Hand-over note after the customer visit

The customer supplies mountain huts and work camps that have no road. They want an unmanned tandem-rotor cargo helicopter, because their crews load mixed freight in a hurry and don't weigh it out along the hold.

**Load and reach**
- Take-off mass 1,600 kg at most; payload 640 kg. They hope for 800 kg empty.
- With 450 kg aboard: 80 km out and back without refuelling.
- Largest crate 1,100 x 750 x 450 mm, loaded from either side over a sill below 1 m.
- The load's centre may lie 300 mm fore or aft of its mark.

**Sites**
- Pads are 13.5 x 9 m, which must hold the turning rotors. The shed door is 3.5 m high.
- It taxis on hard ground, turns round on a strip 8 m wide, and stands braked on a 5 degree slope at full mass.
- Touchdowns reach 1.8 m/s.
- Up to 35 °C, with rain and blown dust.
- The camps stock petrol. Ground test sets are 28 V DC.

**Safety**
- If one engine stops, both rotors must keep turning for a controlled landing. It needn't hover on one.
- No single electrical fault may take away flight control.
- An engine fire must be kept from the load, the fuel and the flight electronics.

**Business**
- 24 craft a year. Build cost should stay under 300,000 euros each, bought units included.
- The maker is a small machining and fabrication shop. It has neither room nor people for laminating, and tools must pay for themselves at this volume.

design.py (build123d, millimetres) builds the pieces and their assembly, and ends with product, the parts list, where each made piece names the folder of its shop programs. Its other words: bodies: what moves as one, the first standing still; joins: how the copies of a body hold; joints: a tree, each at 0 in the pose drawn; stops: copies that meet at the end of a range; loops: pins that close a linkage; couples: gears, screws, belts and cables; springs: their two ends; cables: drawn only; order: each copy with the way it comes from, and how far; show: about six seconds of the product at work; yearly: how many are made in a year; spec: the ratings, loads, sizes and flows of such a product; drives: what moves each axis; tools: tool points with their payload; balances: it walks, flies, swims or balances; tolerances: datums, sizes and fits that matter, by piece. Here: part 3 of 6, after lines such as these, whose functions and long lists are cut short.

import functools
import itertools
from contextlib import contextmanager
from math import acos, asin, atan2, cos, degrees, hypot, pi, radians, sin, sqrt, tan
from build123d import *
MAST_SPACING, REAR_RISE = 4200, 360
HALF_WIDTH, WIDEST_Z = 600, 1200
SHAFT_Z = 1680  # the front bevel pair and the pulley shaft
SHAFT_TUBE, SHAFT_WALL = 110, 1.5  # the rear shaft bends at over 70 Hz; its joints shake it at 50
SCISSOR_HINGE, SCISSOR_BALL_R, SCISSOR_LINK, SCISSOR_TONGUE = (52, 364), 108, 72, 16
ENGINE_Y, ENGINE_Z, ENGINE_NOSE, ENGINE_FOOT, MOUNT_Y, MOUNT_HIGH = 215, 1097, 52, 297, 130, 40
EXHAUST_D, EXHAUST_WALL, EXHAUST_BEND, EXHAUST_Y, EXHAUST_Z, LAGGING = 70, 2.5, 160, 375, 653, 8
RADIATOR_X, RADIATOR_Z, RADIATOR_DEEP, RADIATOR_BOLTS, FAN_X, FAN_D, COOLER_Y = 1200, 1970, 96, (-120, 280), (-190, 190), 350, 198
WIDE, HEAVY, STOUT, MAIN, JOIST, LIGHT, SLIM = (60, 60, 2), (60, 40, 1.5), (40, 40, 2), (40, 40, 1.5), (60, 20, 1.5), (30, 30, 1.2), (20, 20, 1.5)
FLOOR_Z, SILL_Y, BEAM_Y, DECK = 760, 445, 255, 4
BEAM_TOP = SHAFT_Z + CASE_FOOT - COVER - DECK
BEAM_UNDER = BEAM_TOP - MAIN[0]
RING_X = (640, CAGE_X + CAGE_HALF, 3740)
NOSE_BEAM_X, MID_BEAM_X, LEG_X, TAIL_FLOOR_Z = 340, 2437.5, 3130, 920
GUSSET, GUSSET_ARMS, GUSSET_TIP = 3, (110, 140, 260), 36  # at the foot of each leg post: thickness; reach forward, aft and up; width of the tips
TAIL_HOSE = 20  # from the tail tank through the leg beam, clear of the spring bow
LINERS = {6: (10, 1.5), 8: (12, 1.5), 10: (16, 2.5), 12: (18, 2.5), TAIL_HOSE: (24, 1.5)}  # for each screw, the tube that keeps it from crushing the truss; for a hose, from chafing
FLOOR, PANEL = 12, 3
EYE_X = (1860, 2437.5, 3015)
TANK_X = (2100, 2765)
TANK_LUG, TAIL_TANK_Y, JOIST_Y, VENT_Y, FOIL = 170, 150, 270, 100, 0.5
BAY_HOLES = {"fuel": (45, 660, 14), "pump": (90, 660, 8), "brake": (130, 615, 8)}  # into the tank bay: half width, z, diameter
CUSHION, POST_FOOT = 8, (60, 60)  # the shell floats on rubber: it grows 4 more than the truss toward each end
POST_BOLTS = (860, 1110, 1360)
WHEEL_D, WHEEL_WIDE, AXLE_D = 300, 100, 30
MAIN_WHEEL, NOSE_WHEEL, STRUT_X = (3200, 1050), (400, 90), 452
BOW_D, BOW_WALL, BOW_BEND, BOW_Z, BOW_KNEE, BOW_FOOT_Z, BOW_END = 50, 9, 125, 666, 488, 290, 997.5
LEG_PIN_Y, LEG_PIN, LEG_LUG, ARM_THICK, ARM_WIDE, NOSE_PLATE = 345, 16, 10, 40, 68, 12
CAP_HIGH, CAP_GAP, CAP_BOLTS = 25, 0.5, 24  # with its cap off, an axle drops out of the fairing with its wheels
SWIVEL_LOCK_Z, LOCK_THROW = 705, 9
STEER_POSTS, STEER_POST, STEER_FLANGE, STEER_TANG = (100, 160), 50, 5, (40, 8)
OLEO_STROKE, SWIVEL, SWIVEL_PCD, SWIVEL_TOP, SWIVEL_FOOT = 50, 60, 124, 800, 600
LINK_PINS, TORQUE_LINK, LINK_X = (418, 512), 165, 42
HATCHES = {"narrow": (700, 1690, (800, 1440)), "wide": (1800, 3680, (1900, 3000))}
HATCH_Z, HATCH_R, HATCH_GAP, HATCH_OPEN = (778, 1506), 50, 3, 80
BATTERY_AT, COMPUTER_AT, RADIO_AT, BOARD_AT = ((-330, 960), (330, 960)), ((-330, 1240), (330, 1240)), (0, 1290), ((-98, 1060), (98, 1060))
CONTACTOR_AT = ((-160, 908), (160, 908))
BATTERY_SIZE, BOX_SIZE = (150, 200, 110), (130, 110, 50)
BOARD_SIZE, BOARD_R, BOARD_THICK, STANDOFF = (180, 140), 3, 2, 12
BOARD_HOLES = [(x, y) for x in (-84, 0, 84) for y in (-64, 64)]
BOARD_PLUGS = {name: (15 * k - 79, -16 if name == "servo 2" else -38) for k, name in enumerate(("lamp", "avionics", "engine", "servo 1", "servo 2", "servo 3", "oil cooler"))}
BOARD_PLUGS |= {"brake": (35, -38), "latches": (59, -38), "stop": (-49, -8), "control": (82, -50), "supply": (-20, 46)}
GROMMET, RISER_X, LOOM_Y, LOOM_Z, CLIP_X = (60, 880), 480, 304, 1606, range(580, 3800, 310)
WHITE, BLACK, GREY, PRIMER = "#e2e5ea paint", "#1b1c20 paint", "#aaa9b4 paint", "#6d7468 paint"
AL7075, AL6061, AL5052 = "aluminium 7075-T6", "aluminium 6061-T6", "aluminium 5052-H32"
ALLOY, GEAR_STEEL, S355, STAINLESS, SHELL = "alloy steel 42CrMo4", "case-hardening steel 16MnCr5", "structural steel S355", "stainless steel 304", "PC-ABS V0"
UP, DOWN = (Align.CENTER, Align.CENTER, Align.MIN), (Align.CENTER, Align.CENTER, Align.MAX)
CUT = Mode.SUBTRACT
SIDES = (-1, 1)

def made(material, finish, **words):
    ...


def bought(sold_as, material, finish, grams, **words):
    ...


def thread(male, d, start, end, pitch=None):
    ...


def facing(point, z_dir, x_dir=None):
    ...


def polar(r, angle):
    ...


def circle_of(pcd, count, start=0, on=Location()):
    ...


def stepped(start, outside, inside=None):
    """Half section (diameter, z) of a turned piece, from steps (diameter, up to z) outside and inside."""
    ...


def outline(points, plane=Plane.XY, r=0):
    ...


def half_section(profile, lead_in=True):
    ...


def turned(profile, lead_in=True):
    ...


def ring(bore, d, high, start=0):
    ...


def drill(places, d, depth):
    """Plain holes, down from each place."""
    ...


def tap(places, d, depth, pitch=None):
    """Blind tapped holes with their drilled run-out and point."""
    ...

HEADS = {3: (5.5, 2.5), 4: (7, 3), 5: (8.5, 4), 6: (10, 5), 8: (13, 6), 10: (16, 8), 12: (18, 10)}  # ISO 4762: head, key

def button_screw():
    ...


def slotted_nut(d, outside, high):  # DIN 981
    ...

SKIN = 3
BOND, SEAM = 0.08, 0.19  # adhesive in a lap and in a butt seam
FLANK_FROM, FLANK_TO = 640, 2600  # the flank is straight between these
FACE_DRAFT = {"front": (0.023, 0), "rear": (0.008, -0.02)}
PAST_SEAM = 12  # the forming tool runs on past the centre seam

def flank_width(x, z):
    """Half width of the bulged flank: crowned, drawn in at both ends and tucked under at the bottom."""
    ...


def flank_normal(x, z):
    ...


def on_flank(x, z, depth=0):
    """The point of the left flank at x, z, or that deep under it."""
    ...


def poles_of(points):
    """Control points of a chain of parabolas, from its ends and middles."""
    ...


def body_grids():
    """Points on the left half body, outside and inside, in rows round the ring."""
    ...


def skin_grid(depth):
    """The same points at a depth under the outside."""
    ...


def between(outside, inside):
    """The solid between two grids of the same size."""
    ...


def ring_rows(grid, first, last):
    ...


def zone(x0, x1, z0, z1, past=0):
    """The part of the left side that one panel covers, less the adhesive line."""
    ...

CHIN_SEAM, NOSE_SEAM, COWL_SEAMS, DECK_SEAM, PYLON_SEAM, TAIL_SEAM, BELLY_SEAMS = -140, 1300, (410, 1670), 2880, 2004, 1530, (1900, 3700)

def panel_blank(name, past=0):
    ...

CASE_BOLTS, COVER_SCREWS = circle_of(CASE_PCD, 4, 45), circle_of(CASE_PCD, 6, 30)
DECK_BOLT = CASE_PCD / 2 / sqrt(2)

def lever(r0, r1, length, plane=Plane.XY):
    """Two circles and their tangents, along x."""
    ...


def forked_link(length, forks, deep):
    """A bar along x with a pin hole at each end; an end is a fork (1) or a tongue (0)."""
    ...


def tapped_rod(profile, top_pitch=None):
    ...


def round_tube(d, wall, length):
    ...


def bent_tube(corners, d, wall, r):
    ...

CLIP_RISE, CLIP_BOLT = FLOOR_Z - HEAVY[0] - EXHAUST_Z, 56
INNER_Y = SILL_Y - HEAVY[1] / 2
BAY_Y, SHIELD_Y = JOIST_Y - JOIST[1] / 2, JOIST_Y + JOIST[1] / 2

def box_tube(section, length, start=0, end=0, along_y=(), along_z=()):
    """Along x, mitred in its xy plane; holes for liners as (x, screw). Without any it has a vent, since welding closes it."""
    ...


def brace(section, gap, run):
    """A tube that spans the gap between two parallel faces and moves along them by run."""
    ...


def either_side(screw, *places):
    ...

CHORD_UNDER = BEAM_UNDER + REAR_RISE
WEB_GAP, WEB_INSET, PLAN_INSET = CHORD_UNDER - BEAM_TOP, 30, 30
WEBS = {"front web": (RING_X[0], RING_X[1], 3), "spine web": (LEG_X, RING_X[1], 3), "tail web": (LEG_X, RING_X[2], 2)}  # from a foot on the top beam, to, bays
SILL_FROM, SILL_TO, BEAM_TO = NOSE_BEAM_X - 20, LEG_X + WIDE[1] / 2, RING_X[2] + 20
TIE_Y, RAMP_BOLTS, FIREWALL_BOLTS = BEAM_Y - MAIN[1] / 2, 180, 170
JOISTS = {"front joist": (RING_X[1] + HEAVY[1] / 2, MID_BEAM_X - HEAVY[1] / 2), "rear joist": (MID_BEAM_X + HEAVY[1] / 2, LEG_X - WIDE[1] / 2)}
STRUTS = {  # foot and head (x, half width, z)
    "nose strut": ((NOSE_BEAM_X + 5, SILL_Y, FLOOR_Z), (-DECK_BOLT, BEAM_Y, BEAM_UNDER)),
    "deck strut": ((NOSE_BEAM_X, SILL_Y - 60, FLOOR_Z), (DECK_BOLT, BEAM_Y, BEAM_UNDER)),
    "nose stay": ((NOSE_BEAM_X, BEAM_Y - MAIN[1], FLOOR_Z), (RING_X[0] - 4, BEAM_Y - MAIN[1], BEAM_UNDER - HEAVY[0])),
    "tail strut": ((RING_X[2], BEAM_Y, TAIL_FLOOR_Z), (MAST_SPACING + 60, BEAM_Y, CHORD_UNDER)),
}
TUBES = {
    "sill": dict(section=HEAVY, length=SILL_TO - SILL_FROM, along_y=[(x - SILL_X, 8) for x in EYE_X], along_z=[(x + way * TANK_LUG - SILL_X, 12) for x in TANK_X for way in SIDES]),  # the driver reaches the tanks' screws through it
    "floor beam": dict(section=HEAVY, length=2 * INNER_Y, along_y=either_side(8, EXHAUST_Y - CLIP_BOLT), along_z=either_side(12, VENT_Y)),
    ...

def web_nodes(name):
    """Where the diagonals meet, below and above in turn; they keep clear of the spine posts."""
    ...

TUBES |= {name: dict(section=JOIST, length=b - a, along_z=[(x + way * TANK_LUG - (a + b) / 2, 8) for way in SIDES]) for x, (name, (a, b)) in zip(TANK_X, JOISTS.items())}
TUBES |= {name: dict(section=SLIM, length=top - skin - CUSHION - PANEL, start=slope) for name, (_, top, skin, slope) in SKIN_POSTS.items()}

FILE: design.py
TUBES |= {name: brace(LIGHT, WEB_GAP, abs(web_nodes(name)[1] - web_nodes(name)[0]) - 2 * WEB_INSET) for name in WEBS}
TUBES |= {name: brace(LIGHT, head[2] - foot[2], hypot(head[0] - foot[0], head[1] - foot[1])) for name, (foot, head) in STRUTS.items()}


@made(S355, PRIMER)
def make_sill():
    return box_tube(**TUBES["sill"])


@made(S355, PRIMER)
def make_floor_beam():
    return box_tube(**TUBES["floor beam"])


@made(S355, PRIMER)
def make_leg_beam():
    return box_tube(**TUBES["leg beam"])


@made(S355, PRIMER)
def make_tail_floor_beam():
    return box_tube(**TUBES["tail floor beam"])


@made(S355, PRIMER)
def make_upsweep():
    return box_tube(**TUBES["upsweep"])


@made(S355, PRIMER)
def make_door_post():
    return box_tube(**TUBES["door post"])


@made(S355, PRIMER)
def make_leg_post():
    return box_tube(**TUBES["leg post"])


@made(S355, PRIMER)
def make_tail_post():
    return box_tube(**TUBES["tail post"])


@made(S355, PRIMER)
def make_ring_beam():
    return box_tube(**TUBES["ring beam"])


@made(S355, PRIMER)
def make_middle_ring_beam():
    return box_tube(**TUBES["middle ring beam"])


@made(S355, PRIMER)
def make_cage_beam():
    return box_tube(**TUBES["cage beam"])


@made(S355, PRIMER)
def make_top_beam():
    return box_tube(**TUBES["top beam"])


@made(S355, PRIMER)
def make_spine_chord():
    return box_tube(**TUBES["spine chord"])


@made(S355, PRIMER)
def make_spine_post():
    return box_tube(**TUBES["spine post"])


@made(S355, PRIMER)
def make_cross_tie():
    return box_tube(**TUBES["cross tie"])


@made(S355, PRIMER)
def make_deck_beam():
    return box_tube(**TUBES["deck beam"])


@made(S355, PRIMER)
def make_plan_brace():
    return box_tube(**TUBES["plan brace"])


@made(S355, PRIMER)
def make_front_web():
    return box_tube(**TUBES["front web"])


@made(S355, PRIMER)
def make_spine_web():
    return box_tube(**TUBES["spine web"])


@made(S355, PRIMER)
def make_tail_web():
    return box_tube(**TUBES["tail web"])


@made(S355, PRIMER)
def make_nose_strut():
    return box_tube(**TUBES["nose strut"])


@made(S355, PRIMER)
def make_deck_strut():
    return box_tube(**TUBES["deck strut"])


@made(S355, PRIMER)
def make_nose_stay():
    return box_tube(**TUBES["nose stay"])


@made(S355, PRIMER)
def make_tail_strut():
    return box_tube(**TUBES["tail strut"])


@made(S355, PRIMER)
def make_front_joist():
    return box_tube(**TUBES["front joist"])


@made(S355, PRIMER)
def make_rear_joist():
    return box_tube(**TUBES["rear joist"])


@made(S355, PRIMER)
def make_nose_hanger():
    return box_tube(**TUBES["nose hanger"])


@made(S355, PRIMER)
def make_front_belly_post():
    return box_tube(**TUBES["front belly post"])


@made(S355, PRIMER)
def make_rear_belly_post():
    return box_tube(**TUBES["rear belly post"])


@made(S355, PRIMER)
def make_liner_8x20():
    return round_tube(*LINERS[8], JOIST[1])


@made(S355, PRIMER)
def make_liner_6x40():
    return round_tube(*LINERS[6], MAIN[0])


@made(S355, PRIMER)
def make_liner_8x40():
    return round_tube(*LINERS[8], MAIN[0])


@made(S355, PRIMER)
def make_liner_8x60():
    return round_tube(*LINERS[8], HEAVY[0])


@made(S355, PRIMER)
def make_liner_10x40():
    return round_tube(*LINERS[10], MAIN[0])


@made(S355, PRIMER)
def make_liner_12x40():
    return round_tube(*LINERS[12], MAIN[0])


@made(S355, PRIMER)
def make_liner_12x60():
    return round_tube(*LINERS[12], HEAVY[0])


@made(S355, PRIMER)
def make_liner_20x60():
    return round_tube(*LINERS[TAIL_HOSE], WIDE[1])


BEARER = (60, 40, 4)


@made(S355, PRIMER)
def make_engine_bearer():
    wide, high, wall = BEARER
    with BuildPart() as bearer:
        extrude(outline([(0, 0), (wide, 0), (wide, wall), (wall, wall), (wall, high), (0, high)], Plane.YZ), INNER_Y, both=True)
        drill([Pos(x, wide / 2, wall) for x, _ in either_side(11, ENGINE_Y - MOUNT_Y, ENGINE_Y + MOUNT_Y)], 11, wall)
    return bearer.part


def plate(size, thick, holes=(), r=8):
    """A flat piece on z = 0; holes as (places, diameter)."""
    with BuildPart() as piece:
        with BuildSketch():
            RectangleRounded(*size, r)
        extrude(amount=thick)
        for places, d in holes:
            drill([Pos(0, 0, thick) * at for at in places], d, thick)
    return piece.part


def corners_of(long, wide):
    return [Pos(a * long / 2, b * wide / 2) for a in SIDES for b in SIDES]


@made(S355, PRIMER)
def make_gearbox_deck():
    with BuildPart() as deck:
        add(plate((2 * DECK_BOLT + 26, 2 * BEAM_Y + 16), DECK, [([Pos()], 190), (corners_of(2 * DECK_BOLT, 2 * COOLER_Y), 9), (CASE_BOLTS, 11)]))
        with BuildSketch(), GridLocations(0, 345, 1, 2):
            RectangleRounded(180, 105, 25)
        extrude(amount=DECK, mode=CUT)
    return deck.part


@made(S355, PRIMER)
def make_post_foot():
    return plate(POST_FOOT, PANEL)


@made("rubber CR", "black rubber")
def make_post_cushion():
    return plate(POST_FOOT, CUSHION)


SWIVEL_SCREWS = circle_of(SWIVEL_PCD, 4, 45)


@made(S355, PRIMER)
def make_nose_gear_plate():
    at = Pos(STRUT_X - (RING_X[0] + NOSE_BEAM_X) / 2, 0)
    return plate((RING_X[0] - NOSE_BEAM_X + 16, 220), NOSE_PLATE, [([at], 81), ([at * p for p in SWIVEL_SCREWS], 10), ([at * p for p in corners_of(*STEER_POSTS)], 6), ([Pos(85, side * 50) for side in SIDES], 70)])


@bought("ISO7089 M10", "steel", "zinc steel", 4)
def make_deck_washer():
    return ring(10.5, 20, 2)


@made(S355, PRIMER)
def make_leg_lug():
    """The pin is the origin, and x points up."""
    with BuildPart() as lug:
        extrude(lever(19, 34, FLOOR_Z - HEAVY[0] + 18 - BOW_Z), LEG_LUG)
        drill([Pos(0, 0, LEG_LUG)], LEG_PIN + 0.5, LEG_LUG)
    return lug.part


@made(S355, PRIMER)
def make_leg_gusset():
    """One on each side of a sill passes the main leg's moment to leg post and upsweep. The origin is the foot of the post."""
    (fore, aft, up), tip, butt = GUSSET_ARMS, GUSSET_TIP / 2, SILL_TO - LEG_X
    ramp = lambda x, side: (x, (x - butt) * tan(radians(TUBES["upsweep"]["start"])) - HEAVY[0] / 2 + side * tip)
    with BuildPart() as gusset:
        extrude(outline([(-fore, -HEAVY[0]), (butt, -HEAVY[0]), ramp(aft, -1), ramp(aft, 1), ramp(butt + 12, 1), (tip, up), (-tip, up), (-tip, -5), (-fore, -5)], r=6), GUSSET)
    return gusset.part


FLOOR_FROM, FLOOR_TO = RING_X[1] + 24, LEG_X - MAIN[0] / 2 - 1
FLOOR_X = (FLOOR_FROM + FLOOR_TO) / 2


@made("plywood", "#55585e paint")
def make_cargo_floor():
    return plate((FLOOR_TO - FLOOR_FROM, 2 * SILL_Y + 70), FLOOR, [([Pos(x - FLOOR_X, side * SILL_Y) for x in EYE_X for side in SIDES], 12), ([Pos(MID_BEAM_X - FLOOR_X, y) for y, _ in either_side(0, EXHAUST_Y - CLIP_BOLT)], 18)])


@made("plywood", "#55585e paint")
def make_ramp_floor():
    return plate((520, 2 * SILL_Y + 44), 6, [(corners_of(2 * RAMP_BOLTS, 2 * SILL_Y), 7)])


BULKHEAD_HOLES = [Pos(side * SILL_Y, z - POST_BOLTS[1]) for z in POST_BOLTS for side in SIDES]


def foil(shape, holes=()):
    """Stainless sheet with holes (x, y, diameter). Fireproof sealant closes its edges, and the gaps round hoses and looms."""
    with BuildPart() as sheet:
        extrude(shape, FOIL, dir=(0, 0, 1))
        for x, y, d in holes:
            drill([Pos(x, y, FOIL)], d, FOIL)
    return sheet.part


def both_halves(points):
    return [(side * y, *rest) for side in SIDES for y, *rest in points[::side]]


FIREWALL_HOLES = [(FIREWALL_BOLTS, z, 7) for z in (BEAM_UNDER - HEAVY[0] / 2, CHORD_UNDER + MAIN[0] / 2)]


@made(STAINLESS, "steel")
def make_firewall():
    edge = [(round(flank_width(RING_X[1], z)) - SKIN - 4, z) for z in (FLOOR_Z + 1, 820, 900, 1000, WIDEST_Z, 1400, BEAM_UNDER - 1)]
    return foil(outline(both_halves(edge)), both_halves([*[(SILL_Y, z, 7) for z in POST_BOLTS], FIREWALL_HOLES[0], (495, 777, 16)]))


@made(STAINLESS, "steel")
def make_upper_firewall():
    with BuildSketch() as sheet:
        add(outline(both_halves([(TIE_Y - 1, BEAM_UNDER - 50), (TIE_Y - 1, 2012)]), r=4))
        with Locations((0, BEAM_UNDER)):
            SlotCenterToCenter(2 * (SHAFT_Z - BEAM_UNDER), 70, rotation=90, mode=CUT)
    return foil(sheet.sketch, both_halves(FIREWALL_HOLES))


@made(STAINLESS, "steel")
def make_shoulder_firewall():
    inner, outer = BEAM_Y - LIGHT[0] / 2, BEAM_Y + MAIN[1] / 2 + 2
    skin = [(578, BEAM_UNDER + 1), (568, 1615), (558, 1652), (522, 1720), (479, 1770), (466, 1802), (373, 1902), (292, 2000), (inner, 2010)]
    notches = [(inner, CHORD_UNDER + 42), (outer, CHORD_UNDER + 42), (outer, CHORD_UNDER - 2), (inner, CHORD_UNDER - 2), (inner, BEAM_TOP + 2), (outer, BEAM_TOP + 2), (outer, BEAM_UNDER + 1)]
    return foil(outline(skin + notches), [(LOOM_Y, LOOM_Z, 50)])


@made(STAINLESS, "steel")
def make_bay_firewall():
    return foil(outline([*both_halves([(SHIELD_Y + 2, FLOOR_Z - 4), (SHIELD_Y + 2, 543)]), (0, 533)]), both_halves(list(BAY_HOLES.values())))


# Three sheets keep fire and the radiator's hot air from the batteries, computers, front servos and oil cooler
FRONT_WALL_HOLES = {"intake hose": (46, 1428, 68), "engine loom": (66, 880, 68), "engine data": (350, 1440, 10), "latches": (495, 781, 24)}  # half width, z, diameter
ALTIMETER_HOLE, SHAFT_ROOM = (0, 805, 12), 8


@made(STAINLESS, "steel")
def make_front_firewall():
    """It comes off for the nuts behind the avionics bulkhead."""
    edge = [(round(flank_width(RING_X[0], z)) - SKIN - CUSHION - 13, z) for z in (FLOOR_Z + 1, 820, 900, 1000, WIDEST_Z, 1400, BEAM_UNDER - 1)]
    return foil(outline(both_halves(edge)), [*both_halves([*[(SILL_Y, z, 7) for z in POST_BOLTS], *FRONT_WALL_HOLES.values()]), ALTIMETER_HOLE])


@made(STAINLESS, "steel")
def make_cowl_firewall():
    foot, inner, outer = BEAM_UNDER - 50, TIE_Y - 2, TIE_Y + MAIN[1] + 2
    skin = [(578, foot), (568, 1600), (503, 1720), (464, 1775), (390, 1835), (314, 1915), (280, 1955), (100, 1970)]
    notch = [(inner, foot), (inner, BEAM_TOP + 16), (outer, BEAM_TOP + 16), (outer, foot)]
    return foil(outline(both_halves(notch + skin)), [*both_halves([(LOOM_Y, LOOM_Z, 50)]), (0, SHAFT_Z, SHAFT_TUBE + 2 * SHAFT_ROOM)])


@made(STAINLESS, "steel")
def make_belly_firewall():
    top, under, inner, outer = FLOOR_Z - 4, FLOOR_Z - HEAVY[0] - 2, INNER_Y - 2, INNER_Y + HEAVY[1] + 2
    skin = [(540, top), (530, 735), (438, 620), (380, 575), (278, 541), (100, 533)]
    return foil(outline(both_halves([(inner, top), (inner, under), (outer, under), (outer, top), *skin])))


@made(STAINLESS, "steel")
def make_bay_wall():
    """It parts the drained tank bay from the exhaust tunnel, through which cooling air blows."""
    (a, b), (c, d), under, top = *JOISTS.values(), FLOOR_Z - HEAVY[0] - 1, FLOOR_Z - 2
    edge = [(a - 39, 543), (2300, 557), (2700, 578), (d - 1, 622), (d - 1, top), (c + 1, top), (c + 1, under), (b - 1, under), (b - 1, top), (a + 1, top), (a + 1, under), (a - 39, under)]
    return foil(outline(edge), [(x + way * TANK_LUG, FLOOR_Z - JOIST[0] / 2, 9) for x in TANK_X for way in SIDES])


@made(STAINLESS, "steel")
def make_tunnel_roof():
    return plate((TUBES["rear joist"]["length"] - 4, INNER_Y - SHIELD_Y - 4), FOIL)


def foot_holes(size):
    return corners_of(size[0] - 30, size[1] + 20)


@made(AL6061, "aluminium")
def make_avionics_bulkhead():
    at = lambda y, z: Pos(-y, z - POST_BOLTS[1])
    units = [at(*p) * hole for places, size in ((BATTERY_AT, BATTERY_SIZE), ((*COMPUTER_AT, *CONTACTOR_AT, RADIO_AT), BOX_SIZE)) for p in places for hole in foot_holes(size)]
    return plate((2 * SILL_Y + 40, 560), PANEL, [(BULKHEAD_HOLES, 7), (units, 5.5), ([at(*p) * Pos(x, y) for p in BOARD_AT for x, y in BOARD_HOLES], 3.4), ([at(side * GROMMET[0], GROMMET[1]) for side in SIDES], 50)])


# ---------------------------------------------------------------- landing gear
WHEEL = "aircraft wheel with tyre 12 x 4.00-5 and sealed bearings, bore 30, 550 kg"
BRAKED_WHEEL = WHEEL + ", with a spring-applied multi-disc brake of 130 N m that 28 V 25 W release"


def tyre_shape():
    with BuildPart() as tyre:
        with BuildSketch(Plane.XZ) as section:
            with Locations(((WHEEL_D + 156) / 4, 0)):
                Rectangle((WHEEL_D - 156) / 2, WHEEL_WIDE)
            fillet(section.vertices().group_by(Axis.X)[-1], 16)
            chamfer(section.vertices().group_by(Axis.X)[0], 8)
        revolve(axis=Axis.Z)
    return tyre.part


def rim_shape():
    """Dished inboard; outboard a smooth disc shuts it."""
    half = [(AXLE_D + 0.06, 52), (62, 52), (70, 24), (132, 24), (144, 44), (156, 44)]
    return turned([(d, -z) for d, z in half] + (half[:2] + half[4:])[::-1], False)


@bought(WHEEL, "rubber NR", "#3a3a42 rubber", 2000)
def make_nose_tyre():
    return tyre_shape()


@bought(WHEEL, "aluminium", "#d8d8e0 paint", 1300)
def make_nose_wheel_rim():
    return rim_shape()


@bought(BRAKED_WHEEL, "rubber NR", "#3a3a42 rubber", 2000)
def make_main_tyre():
    return tyre_shape()


@bought(BRAKED_WHEEL, "aluminium", "#d8d8e0 paint", 1300)
def make_main_wheel_rim():
    return rim_shape()


@bought(BRAKED_WHEEL, "steel", "blackened steel", 1500)
def make_wheel_brake():
    """It lies in the rim's inner dish, and its lugs straddle the axle arm. The pair holds the loaded craft on 6 degrees."""
    with BuildPart() as brake:
        revolve(half_section([(62.1, -52), (126, -52), (126, -24.05), (70.1, -24.05)], False), Axis.Z)
        with Locations(*[(-32, side * (ARM_WIDE / 2 + 5.1), -52) for side in SIDES]):
            Box(24, 10, 22, align=DOWN)
    return brake.part


BOW_ANKLE = BOW_KNEE + BOW_Z - BOW_FOOT_Z
BOW_PATH = [(0, side * y, z) for side in SIDES for y, z in ((BOW_KNEE, BOW_Z), (BOW_ANKLE, BOW_FOOT_Z), (BOW_END, BOW_FOOT_Z))[::side]]
ARM_Y = BOW_END - ARM_THICK / 2
ARM_WAY = Vector(MAIN_WHEEL[0] - LEG_X, 0, WHEEL_D / 2 - BOW_FOOT_Z)
ARM_ACROSS = ARM_WAY.normalized().cross(Vector(0, 1, 0))
BOW_BOLTS = [facing(Vector(0, side * ARM_Y, BOW_FOOT_Z) + ARM_ACROSS * 34, ARM_ACROSS) for side in SIDES]


@made(ALLOY, PRIMER)
def make_spring_bow():
    """Both main legs in one tube of 47 HRC: a touchdown at 2 m/s strains it to 1170 of 1400 MPa. Inside the fairings."""
    with BuildPart() as bow:
        add(bent_tube(BOW_PATH, BOW_D, BOW_WALL, BOW_BEND))
        drill(BOW_BOLTS, 10.2, 68)
        drill([facing((BOW_D / 2, side * LEG_PIN_Y, BOW_Z), (1, 0, 0)) for side in SIDES], LEG_PIN + 0.5, BOW_D)
        drill([facing((-BOW_D / 2, side * BAY_HOLES["brake"][0], BOW_Z), (-1, 0, 0)) for side in SIDES], 8, BOW_D / 2)
    return bow.part


LEG_GRIP = WIDE[1] + 2 * LEG_LUG + 0.2


@bought("shoulder screw ISO 7379 16 x 80, M12", "steel", "blackened steel", 175, threads=[thread(True, 12, -LEG_GRIP, -98)])
def make_leg_pin():
    """It crosses the bow where bending strains nothing: the bow rocks on it, and can't turn."""
    return turned(stepped(-98, [(12, -LEG_GRIP), (LEG_PIN - 0.02, 0), (24, 11)]))

@bought("washer 17 x 30 x 4.5", "steel", "zinc steel", 17)
def make_leg_washer():
    return ring(17, 30, 4.5)


def cap_screws(x):
    """About an axle along z, with x toward its cap."""
    return [facing((x, side * CAP_BOLTS, 0), (1, 0, 0)) for side in SIDES]


def axle_seat(at):
    with Locations(at):
        Cylinder(AXLE_D / 2, 100, mode=CUT)
        with Locations((50 - CAP_GAP, 0)):
            Box(100, 200, 100, mode=CUT)
    extrude(outline([(x, side * (AXLE_D / 2 + 1.5 + x)) for side in SIDES for x in (-3, 0)[::side]], Plane(at)), 50, both=True, mode=CUT)  # lead-in
    tap([at * seat for seat in cap_screws(-CAP_GAP)], 10, 21)


@made(AL7075, "aluminium")
def make_axle_cap():
    with BuildPart() as cap:
        extrude(outline([(x, side * ARM_WIDE / 2) for side in SIDES for x in (CAP_GAP, CAP_HIGH)[::side]]), ARM_THICK / 2, both=True)
        Cylinder(AXLE_D / 2, ARM_THICK, mode=CUT)
        drill(cap_screws(CAP_HIGH), 10.5, CAP_HIGH)
    return cap.part


@made(AL7075, "aluminium")
def make_axle_arm():
    with BuildPart() as arm:
        with BuildSketch():
            with Locations((ARM_WAY.length / 2 - 3, 0)):
                RectangleRounded(ARM_WAY.length + 62, ARM_WIDE, 24)
        extrude(amount=ARM_THICK / 2, both=True)
        drill([Pos(0, 0, ARM_THICK / 2)], BOW_D + 0.1, ARM_THICK)
        drill([facing((0, ARM_WIDE / 2, 0), (0, 1, 0))], 10.2, ARM_WIDE)
        axle_seat(Pos(ARM_WAY.length, 0))
    return arm.part


WHEEL_END = 52.5
MAIN_AXLE = stepped(0, [(AXLE_D, MAIN_WHEEL[1] + WHEEL_END - BOW_END + ARM_THICK)])
NOSE_AXLE = stepped(0, [(AXLE_D, 2 * (NOSE_WHEEL[1] + WHEEL_END))])


@made(ALLOY, "zinc steel")
def make_main_axle():
    return tapped_rod(MAIN_AXLE)


@made(ALLOY, "zinc steel")
def make_nose_axle():
    return tapped_rod(NOSE_AXLE)


@bought("large washer 8.4 x 40 x 3", "steel", "zinc steel", 28)
def make_axle_washer():
    return ring(8.4, 40, 3)


@bought("ISO7380 M8x16", "steel", "zinc steel", 9)
def make_axle_screw_with_thread_lock():
    return button_screw()


OLEO = "oleo-pneumatic nose strut with gas spring and damper, stroke 50, 6 kN standing"
OLEO_FOOT, SWIVEL_LOCK = 175, facing((0, -40, SWIVEL_LOCK_Z), (0, -1, 0))


def link_lug(z):
    with Locations((LINK_X / 2 + 10, 0, z)):
        Box(LINK_X - 4, SCISSOR_TONGUE - 0.2, 16)
    drill([facing((LINK_X, 8, z), (0, 1, 0))], 8.05, 16)


@bought(OLEO, "steel", WHITE, 2400, threads=[thread(False, 8, (0, y, SWIVEL_TOP), (0, y, SWIVEL_TOP - 18)) for y in (-15, 15)])
def make_oleo_cylinder():
    with BuildPart() as cylinder:
        revolve(half_section(stepped(LINK_PINS[1] - 10, [(56, SWIVEL_FOOT - 14), (59.9, SWIVEL_FOOT - 12), (76, SWIVEL_FOOT - 3), (55, SWIVEL_TOP)])), Axis.Z)
        link_lug(LINK_PINS[1])
        revolve(half_section(stepped(480, [(40.06, 600), (46.06, 630 + OLEO_STROKE)]), False), Axis.Z, mode=CUT)
        drill([Pos(0, y, SWIVEL_TOP) for y in (-15, 15)], 8, 18)
        drill([SWIVEL_LOCK], 10.1, 22)
    return cylinder.part


@bought(OLEO, "steel", "#c9c8d4 paint", 2100)
def make_oleo_piston():
    with BuildPart() as piston:
        revolve(half_section(stepped(OLEO_FOOT, [(40, LINK_PINS[0] - 14), (52, LINK_PINS[0] + 14), (40, 600), (46, 630)])), Axis.Z)
        link_lug(LINK_PINS[0])
        drill([facing((20, 0, OLEO_FOOT + 30), (1, 0, 0))], 8.2, 40)
    return piston.part


CARRIER_WIDE = 2 * (NOSE_WHEEL[1] - WHEEL_END)
CARRIER_SEAT = facing((NOSE_WHEEL[0] - STRUT_X, 0, WHEEL_D / 2), (0, 1, 0), (0, 0, -1))


@made(AL7075, "aluminium")
def make_axle_carrier():
    front = CARRIER_SEAT.position.X - ARM_WIDE / 2
    with BuildPart() as carrier:
        extrude(outline([(front, 124), (-12, 124), (30, 170), (30, 235), (-30, 235), (-30, 186), (front, 184)], Plane.XZ, 11), CARRIER_WIDE / 2, both=True)
        drill([Pos(0, 0, 235)], 40.04, 235 - OLEO_FOOT)
        axle_seat(CARRIER_SEAT)
        drill([facing((30, 0, OLEO_FOOT + 30), (1, 0, 0))], 8.2, 60)
    return carrier.part


SWIVEL_FLANGE, BUSH_SEAT = FLOOR_Z + NOSE_PLATE + 13, SWIVEL_TOP - 8
SWIVEL_HOUSING = stepped(SWIVEL_FOOT, [(80, FLOOR_Z + NOSE_PLATE), (146, SWIVEL_FLANGE), (106, SWIVEL_TOP - 3.2)], [(61, SWIVEL_FOOT + 40), (58, BUSH_SEAT - 40), (61, BUSH_SEAT), (74, SWIVEL_TOP - 3.2)])
STOP_R, FINGER = 45, 16
SWIVEL_STOPS = [Pos(*polar(STOP_R, side * (SWIVEL + degrees(asin((FINGER / 2 + HEADS[8][0] / 2) / STOP_R)))), SWIVEL_TOP - 3.2) for side in SIDES]


@made(AL7075, "aluminium")
def make_swivel_housing():
    with BuildPart() as housing:
        revolve(half_section(SWIVEL_HOUSING), Axis.Z)
        drill([Pos(0, 0, SWIVEL_FLANGE) * at for at in SWIVEL_SCREWS], 11, 13)
        tap(SWIVEL_STOPS, 8, 18)
        drill([SWIVEL_LOCK], 16, 14)
    return housing.part


# The nose wheels stand ahead of their strut and can't castor: a servo steers them in taxiing, and a pin locks them straight for flight and landing
LOCK_UNIT = "solenoid locking pin M16, 28 V 12 W, sprung in, hardened pin 10, stroke 9"


@bought(LOCK_UNIT, "steel", "zinc steel", 260, threads=[thread(True, 16, 0, -11, 2)])
def make_swivel_lock_case():
    return turned(stepped(-11, [(16, 0), (32, 60)], [(10.06, 20), (16.06, 40 + LOCK_THROW), (0, 60)]), False)


@bought(LOCK_UNIT, "steel", "ground steel", 55)
def make_swivel_lock_pin():
    return turned(stepped(-20, [(10, 20), (16, 40)]))


STEERING = "steering servo 28 V 40 W with worm gearbox, 80 N m rated, 160 N m peak, driver, absolute encoder and an output for a locking pin"
STEER_Z = FLOOR_Z + NOSE_PLATE + STEER_POST


@bought(STEERING, "aluminium", "black anodised", 1500)
def make_steering_case():
    with BuildPart() as case:
        add(plate([size + 20 for size in STEER_POSTS], STEER_FLANGE, [(corners_of(*STEER_POSTS), 6.6)]))
        Cylinder(46, 38, align=UP)
        with Locations(facing((36, 42, 22), (-1, 0, 0))):
            Cylinder(20, 160, align=UP)  # worm and motor
        Cylinder(15.03, 30.1, align=UP, mode=CUT)
    return case.part


@bought(STEERING, "steel", "ground steel", 280)
def make_steering_output():
    """Its tang lies in the slot of the swivel stop."""
    with BuildPart() as output:
        add(turned(stepped(-6, [(44, -0.1), (30, 30)])))
        with Locations((0, 0, SWIVEL_TOP + 0.5 - STEER_Z)):
            Box(*STEER_TANG, 18, align=UP)
        chamfer(output.edges().group_by(Axis.Z)[0], 0.6)
    return output.part


@bought("hexagon standoff M6 x 50, male and female, 13 across flats", "steel", "zinc steel", 55, threads=[thread(True, 6, 0, -10), thread(False, 6, STEER_POST, STEER_POST - 15)])
def make_steering_post():
    with BuildPart() as post:
        with BuildSketch():
            RegularPolygon(6.5, 6, major_radius=False)
        extrude(amount=STEER_POST)
        Cylinder(3, 10, align=DOWN)
        drill([Pos(0, 0, STEER_POST)], 6, 15)
    return post.part


@bought("flanged bronze bush 55 x 61 x 40", "sintered bronze", "bronze", 190)
def make_swivel_bush():
    return turned(stepped(-37, [(61, 0), (72, 3)], [(55.08, 3)]))


@bought("rubber ring 55 x 70 x 6, NBR 80 Shore A", "rubber NBR", "black rubber", 11)
def make_friction_ring():
    """Squeezed to 5, it damps the shimmy of the nose wheels."""
    return ring(55.2, 70, 6)


@made(S355, "zinc steel")
def make_swivel_stop():
    with BuildPart() as stop:
        with BuildSketch() as plan:
            Circle(35)
            with Locations((28, 0)):
                Rectangle(56, FINGER)
            fillet(plan.vertices().filter_by(lambda v: abs(v.Y) > 1), 3)
            SlotCenterToCenter(STEER_TANG[0], STEER_TANG[1] + 0.25, mode=CUT)
        extrude(amount=6)
        drill([Pos(0, y, 6) for y in (-15, 15)], 8.5, 6)
    return stop.part


@made(AL7075, GREY)
def make_upper_torque_link():
    return forked_link(TORQUE_LINK, (1, 1), 27)


@made(AL7075, GREY)
def make_lower_torque_link():
    return forked_link(TORQUE_LINK, (1, 0), 27)


# ---------------------------------------------------------------- electrics
def footed_box(size):
    with BuildPart() as unit:
        Box(*size, align=UP)
        fillet(unit.edges().filter_by(Axis.Z), 6)
        Box(size[0] - 12, size[1] + 36, 4, align=UP)
        drill([Pos(0, 0, 4) * at for at in foot_holes(size)], 5.5, 4)
        with GridLocations(40, 0, 3, 1):
            Cylinder(10, size[2] + 14, align=UP)  # keyed sockets
    return unit.part


@bought("LiFePO4 aircraft battery 26 V 20 Ah with protection and thermistor", "PC", "#24508c plastic", 5200)
def make_battery():
    return footed_box(BATTERY_SIZE)


@bought("contactor box 28 V 200 A: battery master, starter-generator contactor with 175 A fuse, 50 A fuse for the bus", "aluminium", "black anodised", 1100)
def make_contactor_box():
    return footed_box(BOX_SIZE)


@bought("flight computer 28 V 12 W with inertial unit, air data, satellite receiver and recorder", "aluminium", "#b4402c paint", 700)
def make_flight_computer():
    return footed_box(BOX_SIZE)


@bought("dual data link radio 28 V 30 W", "aluminium", "black anodised", 800)
def make_radio():
    return footed_box(BOX_SIZE)


@made("FR4", "green")
def make_power_board():
    pegs = [Pos(x + side * 6.2, y - 3.2) for name, (x, y) in BOARD_PLUGS.items() if "servo" in name for side in SIDES]
    return plate(BOARD_SIZE, BOARD_THICK, [([Pos(x, y) for x, y in BOARD_HOLES], 3.2), (pegs, 3)], r=BOARD_R)


@bought("hexagon standoff M3 x 12, female", "brass", "brass", 2, threads=[thread(False, 3, 0, STANDOFF)])
def make_standoff():
    with BuildPart() as standoff:
        with BuildSketch():
            RegularPolygon(2.75, 6, major_radius=False)
            Circle(1.5, mode=CUT)
        extrude(amount=STANDOFF)
    return standoff.part


@bought("cable grommet for a hole of 50 in sheet of 3", "rubber EPDM", "black rubber", 10)
def make_grommet():
    return turned(stepped(-PANEL - 3, [(52, -PANEL), (50, 0), (58, 3)], [(40, 3)]))


@bought("bonded loom clip with strap, for a bundle of 40", "PA6", "black plastic", 8)
def make_loom_clip():
    with BuildPart() as clip:
        with BuildSketch():
            with Locations((LOOM_Y, LOOM_Z)):
                Circle(23)
            Polygon((BRACKET_ROOT, BEAM_UNDER + 6), (BRACKET_ROOT + 3, BEAM_UNDER + 6), (LOOM_Y - 8, LOOM_Z - 10), (BRACKET_ROOT + 8, LOOM_Z), (BRACKET_ROOT, BEAM_TOP), align=None)
            with Locations((LOOM_Y, LOOM_Z)):
                Circle(21, mode=CUT)
        extrude(amount=7, both=True)
    return clip.part


@bought("cargo tie-down eye bolt M8 x 85", "steel", "zinc steel", 90, threads=[thread(True, 8, -55, -85)])
def make_eye_bolt():
    with BuildPart() as bolt:
        revolve(half_section(stepped(-85, [(8, 0), (30, 5)])), Axis.Z)
        with Locations(facing((0, 0, 20), (0, 1, 0))):
            Cylinder(18, 8)
            Cylinder(10, 8, mode=CUT)
    return bolt.part


# ---------------------------------------------------------------- body panels and what sits in them
MAST_HOLE, STEM_D = 290, 20
ANTENNAS, ALTIMETER, LAMP, STOP_BUTTON = ((-194, 2172), (3900, 2428)), (1000, 520), (3992, 497, 1664), (624, WIDEST_Z + 30)
MASTER_SWITCH = (STOP_BUTTON[0], WIDEST_Z - 30)
# Intakes, in side view (x, z): foot of the ramp, foot and head of the back wall, brow; half widths at the foot and the brow; the ribs between which they lie; how far above level they look
SCOOPS = {
    "front": ([(-586, 1300), (-300, 1640), (-224, 1938), (-283, 1948)], (204, 156), (6, 9), 5),
    "rear": ([(2998, 2004), (3315, 2020), (3426, 2254), (3366, 2293)], (214, 150), (20, 22), 29),
}
SCOOP_WALL, SCOOP_FLANGE, SCOOP_DRAFT, SCOOP_R, SCOOP_RIM_R = 2, 15, 4, 10, 5
SLATS, SLAT_DEEP, SLAT_PEAK, SLAT_THICK, LOUVRE_RIM, FILTER = {"front": 8, "rear": 7}, 32, 14, 5, 22, 6
LOUVRE_ROOM = 0.7  # a louvre is bonded by its back and a grille by its foot, with this gap elsewhere
# Shoulder grilles on the left side: the middle of the foot of the wall behind them, with the slopes of the shelf
FRONT_GRILLE, FRONT_GRILLE_LONG, TROUGH_YAW = Pos(250, -400, 1501.25) * Rot(0, -11.35, 0) * Rot(2, 0, 0), 300, 8
MID_GRILLE, MID_GRILLE_LONG = Pos(2142, -476, 1653.6) * Rot(0, -1.35, 0) * Rot(2.4, 0, 0), 300
MID_GRILLES = [MID_GRILLE * Pos(side * (MID_GRILLE_LONG + BOND) / 2, 0) for side in SIDES]
OUTLET_Z, OUTLET_HIGH = 20, 16  # the slot behind a grille
ROOF_GRILLE, ROOF_LIP = (860, 282), 22
ROOF = Pos(1222, 0, 2036) * Rot(degrees(atan2(8, 310)), 0, 0)
AIR_OUTLETS, AIR_OUTLET, BAY_DRAIN = [(x, -160) for x in (720, 805, 890, *range(1110, 1540, 85))], (60, 220), (1760, -30)  # in the belly
EXHAUST_NOTCH = [(2520, 598), (2800, 598), (2800, 700), (2590, 700)]


# Service covers: both front flanks unscrew for the avionics, batteries and nose leg, and the right half of each pylon for the gearbox, servos and swashplate.
COWL_HOLE, TAB_REACH = 10, 16
FLANK_SEAMS = (-720, 590, 2300, 4400)
LAP_SCREWS = {"front belly": (6, 8), "nose": (12, 18, 26, 29), "front pylon": (33, 49)}  # places along the crease
SEAM_SCREWS = (850, 1100, 1350)
PYLON_SCREWS = {  # on the right half: the point of the skin, its normal, and the way to the seam
    "front pylon": [((180, 16, 2171.35), (0, 0.046, 1), (0, -1, 0))],
    "rear pylon": [((3800, 16, 2427.25), (0, 0.048, 1), (0, -1, 0)), ((4000, 16, 2427.3), (0, 0.044, 1), (0, -1, 0)),
                   ((3500, 257.6, 2018), (0, 0.879, 0.477), (0, 0, -1)), ((4200, 268.7, 2018), (0.025, 0.912, 0.41), (0, 0, -1))],
}
FUEL_VENT = (3900, 1020)


def flank_frame(x, z, side, depth=0):
    """On the flank, with z outward and x aft."""
    point, out = on_flank(x, z, depth), flank_normal(x, z)
    out = Vector(out.X, -side * out.Y, out.Z)
    return facing((x, -side * point.Y, z), out, Vector(1, 0, 0) - out * out.X)


def lap_screws(panel, side=-1):
    return [flank_frame(row[-2].X, row[-2].Z, side) for row in (body_grids()[0][k] for k in LAP_SCREWS[panel])]


def seam_screws(side=-1):
    return [flank_frame(FLANK_SEAMS[1] - TAB_REACH, z, side) for z in SEAM_SCREWS]


def pylon_screws(panel):
    return [facing(point, out, Vector(out).cross(Vector(way)).cross(Vector(out))) for point, out, way in PYLON_SCREWS[panel]]


def cowl_holes(screws, depth=SKIN / 2):
    """They are routed from the side or from above, whichever is nearer to the screw."""
    for at in screws:
        middle, out = (at * Pos(0, 0, -depth)).position, Plane(at).z_dir
        drill([facing(middle, (0, 0, 1) if out.Z > 0.8 else (0, 1, 0)) * Pos(0, 0, 12)], COWL_HOLE, 24)


@bought("low-head screw M6 x 16, head 17, with a locking patch", "stainless steel 304", WHITE, 6, threads=[thread(True, 6, -2, -16)])
def make_cowl_screw():
    with BuildPart() as screw:
        revolve(half_section([(0, -16), (6, -16), (6, 0), (17, 0), (17, 0.6), (10, 1.6), (0, 1.6)], False), Axis.Z)
        with BuildSketch(Plane.XY.offset(1.6)):
            RegularPolygon(1.5, 6, major_radius=False)
        extrude(amount=-3, mode=CUT)
    return screw.part


@bought("sealing washer 6 x 20 x 1.5", "rubber EPDM", "#e2e5ea rubber", 1)
def make_cowl_washer():
    return ring(6.05, 20, 1.5)


def anchor(bend=None):
    """With a bend, it has a tab that reaches under the next panel."""
    with BuildPart() as nut:
        Cylinder(13 if bend is None else 8, 1.5, align=DOWN)
        Cylinder(5, 9, align=DOWN)
        if bend is not None:
            top = [(0, 0), (TAB_REACH, 0), (TAB_REACH + 22, -22 * tan(radians(bend)))]
            extrude(outline(top + [(x, z - 1.5) for x, z in top[::-1]], Plane.XZ), 8, both=True)
        drill([Pos()], 6, 9)
    return nut.part


ANCHOR = dict(material=STAINLESS, finish="steel", threads=[thread(False, 6, 0, -9)])


@bought("bonded anchor nut M6", grams=5, **ANCHOR)
def make_anchor_nut():
    return anchor()


@bought("bonded anchor nut M6 on a flat tab", grams=11, **ANCHOR)
def make_flat_anchor_tab():
    return anchor(0)


@bought("bonded anchor nut M6 on a tab, bent in", grams=11, **ANCHOR)
def make_ridge_anchor_tab():
    return anchor(5.4)


@bought("bonded anchor nut M6 on a tab, bent out", grams=11, **ANCHOR)
def make_foot_anchor_tab():
    return anchor(-2.6)


def through_side(sketch):
    """An opening that is routed from the side."""
    extrude(Plane.XZ.offset(330) * sketch, 300, mode=CUT)


def rounded_box(x0, x1, z0, z1, r):
    return outline([(x0, z0), (x1, z0), (x1, z1), (x0, z1)], r=r)


def scoop_frame(name):
    """At the foot of the ramp, with z outward, the way it leaves its tool, and x upward."""
    (x, z), (ahead, up) = SCOOPS[name][0][0], polar(1, SCOOPS[name][3])
    return facing((x, 0, z), (-ahead, 0, up), (up, 0, ahead))


def in_scoop(name, x, z):
    return (scoop_frame(name).inverse() * Pos(x, 0, z)).position


def scoop_taper(name):
    corners, (wide, narrow), *_ = SCOOPS[name]
    brow = in_scoop(name, *corners[-1])
    return (narrow - wide - brow.Z * tan(radians(SCOOP_DRAFT))) / brow.X


def scoop_half(name, x, z):
    """Half width between the side walls."""
    p = in_scoop(name, x, z)
    return SCOOPS[name][1][0] + scoop_taper(name) * p.X + p.Z * tan(radians(SCOOP_DRAFT))


def face_points(name, depth):
    """Up the flat front face round an intake, at a depth under the outside."""
    return [a + (b - a) * a.Y / (a.Y - b.Y) for a, b, *_ in ring_rows(skin_grid(depth), *SCOOPS[name][2])]


def scoop_window(name):
    """The front one is routed from ahead, the rear one from above."""
    foot, *_, brow = SCOOPS[name][0]
    plane, k = (Plane.YZ.offset(foot[0] - 60), 1) if name == "front" else (Plane((0, 0, brow[1] + 60), x_dir=(0, 1, 0), z_dir=(0, 0, -1)), 0)
    knee = min(((p.X, p.Z) for p in face_points(name, SKIN)), key=lambda p: (Vector(brow) - foot).cross(Vector(p) - foot).Z)
    edge = [(scoop_half(name, *p), p[k] - 20 * (p == foot)) for p in (foot, knee, brow)]
    return outline(both_halves(edge), plane, SCOOP_R)


def outlet_slots(places, long):
    """They are routed from the side."""
    with BuildSketch() as slots:
        for at in places:
            middle, along = (at * Pos(0, 0, OUTLET_Z)).position, Plane(at).x_dir
            with Locations(Pos(middle.X, middle.Z) * Rot(0, 0, degrees(atan2(along.Z, along.X)))):
                SlotOverall(long - 24, OUTLET_HIGH)
    return slots.sketch


def other_hand(piece):
    with BuildPart() as mirrored:
        add(piece)
        mirror(about=Plane.XZ, mode=Mode.REPLACE)
    return mirrored.part


@made(SHELL, WHITE)
def make_nose():
    with BuildPart() as panel:
        add(panel_blank("nose", PAST_SEAM / 2))
        cowl_holes(lap_screws("nose"), 1.5 * SKIN)
        split(bisect_by=Plane.XZ)
        mirror(about=Plane.XZ)
    return panel.part


@made(SHELL, WHITE)
def make_left_front_pylon():
    with BuildPart() as panel:
        add(panel_blank("front pylon"))
        drill([Pos(0, 0, ANTENNAS[0][1] + 10)], MAST_HOLE, 30)
        drill([Pos(ANTENNAS[0][0], 0, ANTENNAS[0][1] + 10)], STEM_D + 2 * BOND, 30)
        extrude(scoop_window("front"), 385, mode=CUT)
        through_side(outlet_slots([FRONT_GRILLE], FRONT_GRILLE_LONG))
        cowl_holes(lap_screws("front pylon"), 1.5 * SKIN)
    return panel.part


@made(SHELL, WHITE)
def make_left_roof_cowl():
    with BuildPart() as panel:
        add(panel_blank("roof cowl"))
        with BuildSketch(Pos(ROOF.position)):
            RectangleRounded(ROOF_GRILLE[0] - 2 * ROOF_LIP, 2 * (ROOF_GRILLE[1] - ROOF_LIP), 20)
        extrude(amount=20, both=True, mode=CUT)
    return panel.part


@made(SHELL, WHITE)
def make_left_spine():
    with BuildPart() as panel:
        add(panel_blank("spine"))
        through_side(outlet_slots(MID_GRILLES, MID_GRILLE_LONG))
    return panel.part


@made(SHELL, WHITE)
def make_left_rear_pylon():
    with BuildPart() as panel:
        add(panel_blank("rear pylon"))
        drill([Pos(MAST_SPACING, 0, ANTENNAS[1][1] + 10)], MAST_HOLE - 10, 30)
        drill([Pos(ANTENNAS[1][0], 0, ANTENNAS[1][1] + 10)], STEM_D + 2 * BOND, 30)
        extrude(scoop_window("rear"), 360, mode=CUT)
    return panel.part


@made(SHELL, WHITE)
def make_left_tail_deck():
    with BuildPart() as panel:
        add(panel_blank("tail deck"))
        drill([facing((LAMP[0], -LAMP[1] - 10, LAMP[2]), (0, -1, 0))], STEM_D + 2 * BOND, 30)
    return panel.part


@made(SHELL, WHITE)
def make_left_tail():
    with BuildPart() as panel:
        add(panel_blank("tail"))
    return panel.part


@made(SHELL, WHITE)
def make_left_rear_belly():
    with BuildPart() as panel:
        add(panel_blank("rear belly"))
        through_side(outline(EXHAUST_NOTCH, r=16))
        through_side(rounded_box(LEG_X - 30, LEG_X + 30, BOW_Z - 29, BOW_Z + 90, 28))
    return panel.part


@made(SHELL, WHITE)
def make_left_front_belly():
    with BuildPart() as panel:
        add(panel_blank("front belly"))
        cowl_holes(lap_screws("front belly"), 1.5 * SKIN)
        drill([Pos(STRUT_X, 0, ALTIMETER[1] + 25)], 66, 40)
        drill([Pos(ALTIMETER[0], 0, ALTIMETER[1] + 25)], STEM_D + 2 * BOND, 40)
        drill([Pos(*BAY_DRAIN, ALTIMETER[1] + 25)], 16, 40)
        with BuildSketch(Plane.XY.offset(ALTIMETER[1] + 25)):
            with Locations(*AIR_OUTLETS):
                RectangleRounded(*AIR_OUTLET, 16)
        extrude(amount=-40, mode=CUT)
    return panel.part


# Every butt seam of the fixed shell is backed by a strap
TAPE, TAPE_WIDE = 0.5, 50
SEAM_TAPE = ("woven glass tape 50 x 0.5, laid wet in methacrylate", "glass fabric", "#d9dcc8 plastic")


def seam_tape(first, last, strips, both=True):
    """On the inside, from one rib to another. strips: (x from, x to, z from, z to, half width)."""
    with BuildPart() as tape:
        for x0, x1, z0, z1, half in strips:
            with Locations(((x0 + x1) / 2, -half / 2, (z0 + z1) / 2)):
                Box(x1 - x0 + TAPE_WIDE, half, z1 - z0 + TAPE_WIDE)
        add(between(*(ring_rows(skin_grid(SKIN + depth), first, last) for depth in (BOND / 2, TAPE))), mode=Mode.INTERSECT)
        if both:
            mirror(about=Plane.XZ)
    return tape.part


@bought(*SEAM_TAPE, 480, flexible=True)
def make_belly_seam_tape():
    hoops = [(x, x, 500, 900, 440) for x in (CHIN_SEAM, *BELLY_SEAMS)] + [(4250, 4800, TAIL_SEAM, TAIL_SEAM, 440), (STRUT_X - 35, STRUT_X + 35, 500, 900, 60)]
    with BuildPart() as tape:
        add(seam_tape(27, 41, [(CHIN_SEAM, 4800, 500, PYLON_SEAM - 60, TAPE_WIDE / 2), *hoops]))
        drill([Pos(STRUT_X, 0, ALTIMETER[1] + 25)], 70, 40)
        drill([Pos(x, y, ALTIMETER[1] + 25) for x, y in ((ALTIMETER[0], 0), BAY_DRAIN, (BAY_DRAIN[0], -BAY_DRAIN[1]))], STEM_D + 2, 40)
    return tape.part


@bought(*SEAM_TAPE, 190, flexible=True)
def make_roof_seam_tape():
    return seam_tape(16, 21, [(COWL_SEAMS[1], DECK_SEAM + 50, 1700, 2100, TAPE_WIDE / 2), *[(x, x, 1700, 2100, HALF_WIDTH) for x in (COWL_SEAMS[1], DECK_SEAM)]])


@bought(*SEAM_TAPE, 30, flexible=True)
def make_cowl_seam_tape():
    return seam_tape(12, 16, [(COWL_SEAMS[0], COWL_SEAMS[0], 1680, 2100, HALF_WIDTH)], False)


@bought(*SEAM_TAPE, 65, flexible=True)
def make_pylon_seam_tape():
    return seam_tape(21, 28, [(3400, 4800, PYLON_SEAM, PYLON_SEAM, HALF_WIDTH)], False)


def scoop_room(name, wall=0):
    """The sunk room of an intake, or that and its wall."""
    foot, low, high, brow = (in_scoop(name, *p) for p in SCOOPS[name][0])
    wide = SCOOPS[name][1][0]
    with BuildPart() as room:
        with BuildSketch(Plane.XZ):
            add(outline([(p.X, p.Z) for p in (foot + (foot - low) * 0.4, low, high, brow + (brow - high))]))
            if wall:
                offset(amount=wall, kind=Kind.INTERSECTION)
        extrude(amount=wide + 50, both=True)
        for side in SIDES:
            split(bisect_by=Plane((0, side * wide, 0), z_dir=(scoop_taper(name), -side, tan(radians(SCOOP_DRAFT)))).offset(-wall))
        fillet(room.edges() - room.faces().sort_by(Axis(foot, (brow - foot).cross(Vector(0, 1, 0))))[-1].edges(), SCOOP_R + wall)
    return room.part


def behind_scoop(name, wall=0):
    """All that lies behind the visible side of an intake and its flange, or behind their wall."""
    poles = [(p.X, p.Z) for p in poles_of([in_scoop(name, p.X, p.Z) for p in face_points(name, SKIN + 1.5 * BOND + wall)])]
    with BuildPart() as solid:
        with BuildSketch(Plane.XZ):
            with BuildLine():
                for k in range(0, len(poles) - 2, 2):
                    Line(poles[k], poles[k + 2]) if k % 4 else Bezier(*poles[k : k + 3])
                Polyline(poles[-1], (poles[-1][0] + 80, -420), (poles[0][0], -420), poles[0])
            make_face()
        extrude(amount=300, dir=in_scoop(name, *FACE_DRAFT[name]) - in_scoop(name, 0, 0) + (0, -1, 0))
        add(scoop_room(name, wall), mode=CUT)
        fillet([edge for edge in solid.edges(Select.NEW) if edge.center().Y < -1], SCOOP_RIM_R - wall)
        mirror(about=Plane.XZ)
    return solid.part


def back_wall(name):
    """The middle of an intake's back wall, with y up it and z outward."""
    low, high = (Vector(x, 0, z) for x, z in SCOOPS[name][0][1:3])
    return facing((low + high) / 2, (high - low).cross(Vector(0, 1, 0)), (0, -1, 0))


def back_outline(name, inset):
    low, high = SCOOPS[name][0][1:3]
    half = (Vector(high) - low).length / 2
    return outline(both_halves([(scoop_half(name, *low) - inset, inset - half), (scoop_half(name, *high) - inset, half - inset)]), r=SCOOP_R)


def flange_outline(name, flange=SCOOP_FLANGE):
    corners, (wide, narrow), *_ = SCOOPS[name]
    return outline([(x, y) for y, x in both_halves([(wide + flange, -flange), (narrow + flange - 3, in_scoop(name, *corners[-1]).X + flange)])], r=SCOOP_R)


def scoop(name):
    """Its flange lies under the skin, and is bonded to the left half of the pylon."""
    with BuildPart() as tray:
        add(behind_scoop(name))
        extrude(flange_outline(name), 400, both=True, mode=Mode.INTERSECT)
        add(behind_scoop(name, SCOOP_WALL), mode=CUT)
        opening = Pos(0, 0, 10) * scoop_frame(name).inverse() * back_wall(name) * back_outline(name, LOUVRE_RIM)
        extrude(opening, 20, dir=(0, 0, -1), mode=CUT)
    return tray.part


def louvre(name):
    """Level slats, peaked in the middle, on a frame."""
    (x0, z0), (x1, z1) = SCOOPS[name][0][1:3]
    with BuildPart() as frame:
        for k in range(SLATS[name]):
            share = (k + 0.6) / (SLATS[name] + 0.25)
            x, z = x0 + (x1 - x0) * share, z0 + (z1 - z0) * share
            half = scoop_half(name, x, z) - LOUVRE_ROOM
            plan = both_halves([(half - SCOOP_R + 4, 0), (half, -SCOOP_R), (half, -SLAT_DEEP)])
            plan.insert(0, (0, -SLAT_DEEP - SLAT_PEAK))
            extrude(back_wall(name).inverse() * outline([(x + ahead - 2, y) for y, ahead in plan], Plane.XY.offset(z)), SLAT_THICK / 2, both=True)
        extrude(back_outline(name, SCOOP_R + 1) - back_outline(name, LOUVRE_RIM), 5)
    return frame.part


def filter_pad(name):
    with BuildPart() as pad:
        extrude(back_outline(name, SCOOP_R + 1), FILTER)
    return pad.part


@made(SHELL, WHITE)
def make_front_scoop():
    return scoop("front")


@made(SHELL, WHITE)
def make_rear_scoop():
    return scoop("rear")


@made("PA12", "#8f8d9c paint")
def make_front_louvre():
    return louvre("front")


@made("PA12", "#8f8d9c paint")
def make_rear_louvre():
    return louvre("rear")


@made("foam", "#141418 plastic")
def make_front_filter():
    return filter_pad("front")


@made("foam", "#141418 plastic")
def make_rear_filter():
    return filter_pad("rear")


@made("PA12", BLACK)
def make_left_front_grille():
    """Seven vanes lean aft on a sole that fills the trough behind the flank's edge; -y is outward."""
    half, yaw = FRONT_GRILLE_LONG / 2, tan(radians(TROUGH_YAW))
    plan = lambda inner: outline([(-half, half * yaw - inner), (28 - half, -149), (half, -164), (half, -half * yaw - inner)])
    with BuildPart() as grille:
        for k in range(7):
            extrude(outline([(45 * k - half + x, z) for x, z in ((0, 1), (6, 1), (28, 33), (18, 33))], Plane.XZ), 200, both=True)
        extrude(plan(2), 33, mode=Mode.INTERSECT)
        split(bisect_by=Rot(0, 0, -TROUGH_YAW) * Plane((0, -22, 0), z_dir=(0, -1, 1)))
        split(bisect_by=Plane((0, -60, 33), z_dir=(0, 0.12, -1)))
        extrude(plan(22), 2)
    return grille.part


@made("PA12", BLACK)
def make_right_front_grille():
    return other_hand(make_left_front_grille())


@made("PA12", BLACK)
def make_mid_grille():
    """Six quarter-round vanes on a sole; two stand end to end. -y is outward."""
    with BuildPart() as grille:
        with BuildSketch(Plane.YZ.offset(-2)) as vane:
            Polygon((-82, 1), (-10, 1), (-LOUVRE_ROOM, 10), (-LOUVRE_ROOM, 44), (-82, 42), align=None)
            fillet(vane.vertices().sort_by_distance((-82, 42))[0], 38)
        blade = extrude(amount=4, mode=Mode.PRIVATE)
        with GridLocations(MID_GRILLE_LONG / 6, 0, 6, 1):
            add(blade)
        with Locations((0, -46)):
            Box(MID_GRILLE_LONG, 72, 2, align=UP)
    return grille.part


@made(AL5052, "#2c3050 paint")
def make_roof_grille():
    with BuildPart() as grille:
        with BuildSketch():
            Rectangle(*ROOF_GRILLE)
            with Locations((0, 9)), GridLocations(37, 37, 22, 7):
                Rectangle(31, 31, mode=CUT)
        extrude(amount=1.5)
    return grille.part


def flat_antenna(d):
    return turned([(0, -24), (STEM_D, -24), (STEM_D, 0), (d, 0), (d, 2), (d - 16, 5), (0, 5)])


@bought("flat satellite navigation antenna with coaxial socket", "PC", "#2c3050 plastic", 120)
def make_satellite_antenna():
    return flat_antenna(90)


@bought("radar altimeter with data link antenna, 28 V 5 W", "PC", "#e2e5ea plastic", 350)
def make_radar_altimeter():
    return flat_antenna(120)


def side_lamp():
    with BuildPart() as lamp:
        with BuildSketch(Rot(0, 0, 7)):
            Ellipse(64, 21)
            Rectangle(128, 21, align=(Align.CENTER, Align.MAX), mode=Mode.INTERSECT)
        revolve(axis=Axis.X.located(Rot(0, 0, 7)))
        split(bisect_by=Plane.XZ.rotated((0, 0, 7)))
        with BuildSketch(Plane.XZ.rotated((0, 0, 7)).offset(1)):
            Ellipse(69, 25)  # bezel
        extrude(amount=5)
        with Locations(facing((0, -6, 0), (0, 1, 0))):
            Cylinder(STEM_D / 2, 32, align=UP)
    return lamp.part


@bought("red LED navigation lamp with strobe, 28 V 8 W", "PC", "#8c3c38 plastic", 90)
def make_red_lamp():
    return side_lamp()


@bought("green LED navigation lamp with strobe, 28 V 8 W", "PC", "#2f7a4c plastic", 90)
def make_green_lamp():
    return side_lamp()


@bought("emergency stop button M22 with key release, two break contacts 28 V 10 A", "PC", "red plastic", 70, threads=[thread(True, 22, 0, -20, 1)])
def make_stop_button():
    return turned(stepped(-48, [(20, -20), (22, 0), (30, 8), (20, 14), (38, 24)]))


@bought("key master switch M22, two poles 28 V 5 A", "PC", "black plastic", 60, threads=[thread(True, 22, 0, -20, 1)])
def make_master_switch():
    return turned(stepped(-48, [(20, -20), (22, 0), (30, 4), (18, 9)]))


@bought("ring nut M22 x 1", "PA6", "black plastic", 5, threads=[thread(False, 22, 0, 8, 1)])
def make_button_nut():
    return slotted_nut(22, 32, 8)


# ---------------------------------------------------------------- flanks and hatches
def behind_flank(x0, x1, depth):
    """All that lies further in than a depth under the flank, between two stations."""
    stations = [x0 - 20 + (x1 - x0 + 40) * k / 40 for k in range(41)]
    foot = lambda x: 550 + 400 * (max(x - FLANK_TO, 0) / 1800) ** 3 + 160 * (max(FLANK_FROM - x, 0) / 1400) ** 3
    face = Face.make_surface_from_array_of_points([[on_flank(x, foot(x) + (1720 - foot(x)) * k / 60, depth) for k in range(61)] for x in stations], tol=0.01, min_deg=3, max_deg=3)
    return Solid.extrude(face, (0, 2 * HALF_WIDTH, 0))


def flank_sheet(shape, x0, x1):
    extrude(Plane.XZ.offset(300) * shape, HALF_WIDTH)
    add(zone(x0, x1, 0, 2000), mode=Mode.INTERSECT)
    add(behind_flank(x0, x1, 0), mode=Mode.INTERSECT)
    add(behind_flank(x0, x1, SKIN), mode=CUT)


def hatch_outline(name, gap=0):
    return rounded_box(HATCHES[name][0] - gap, HATCHES[name][1] + gap, HATCH_Z[0] - gap, HATCH_Z[1] + gap, HATCH_R + gap)
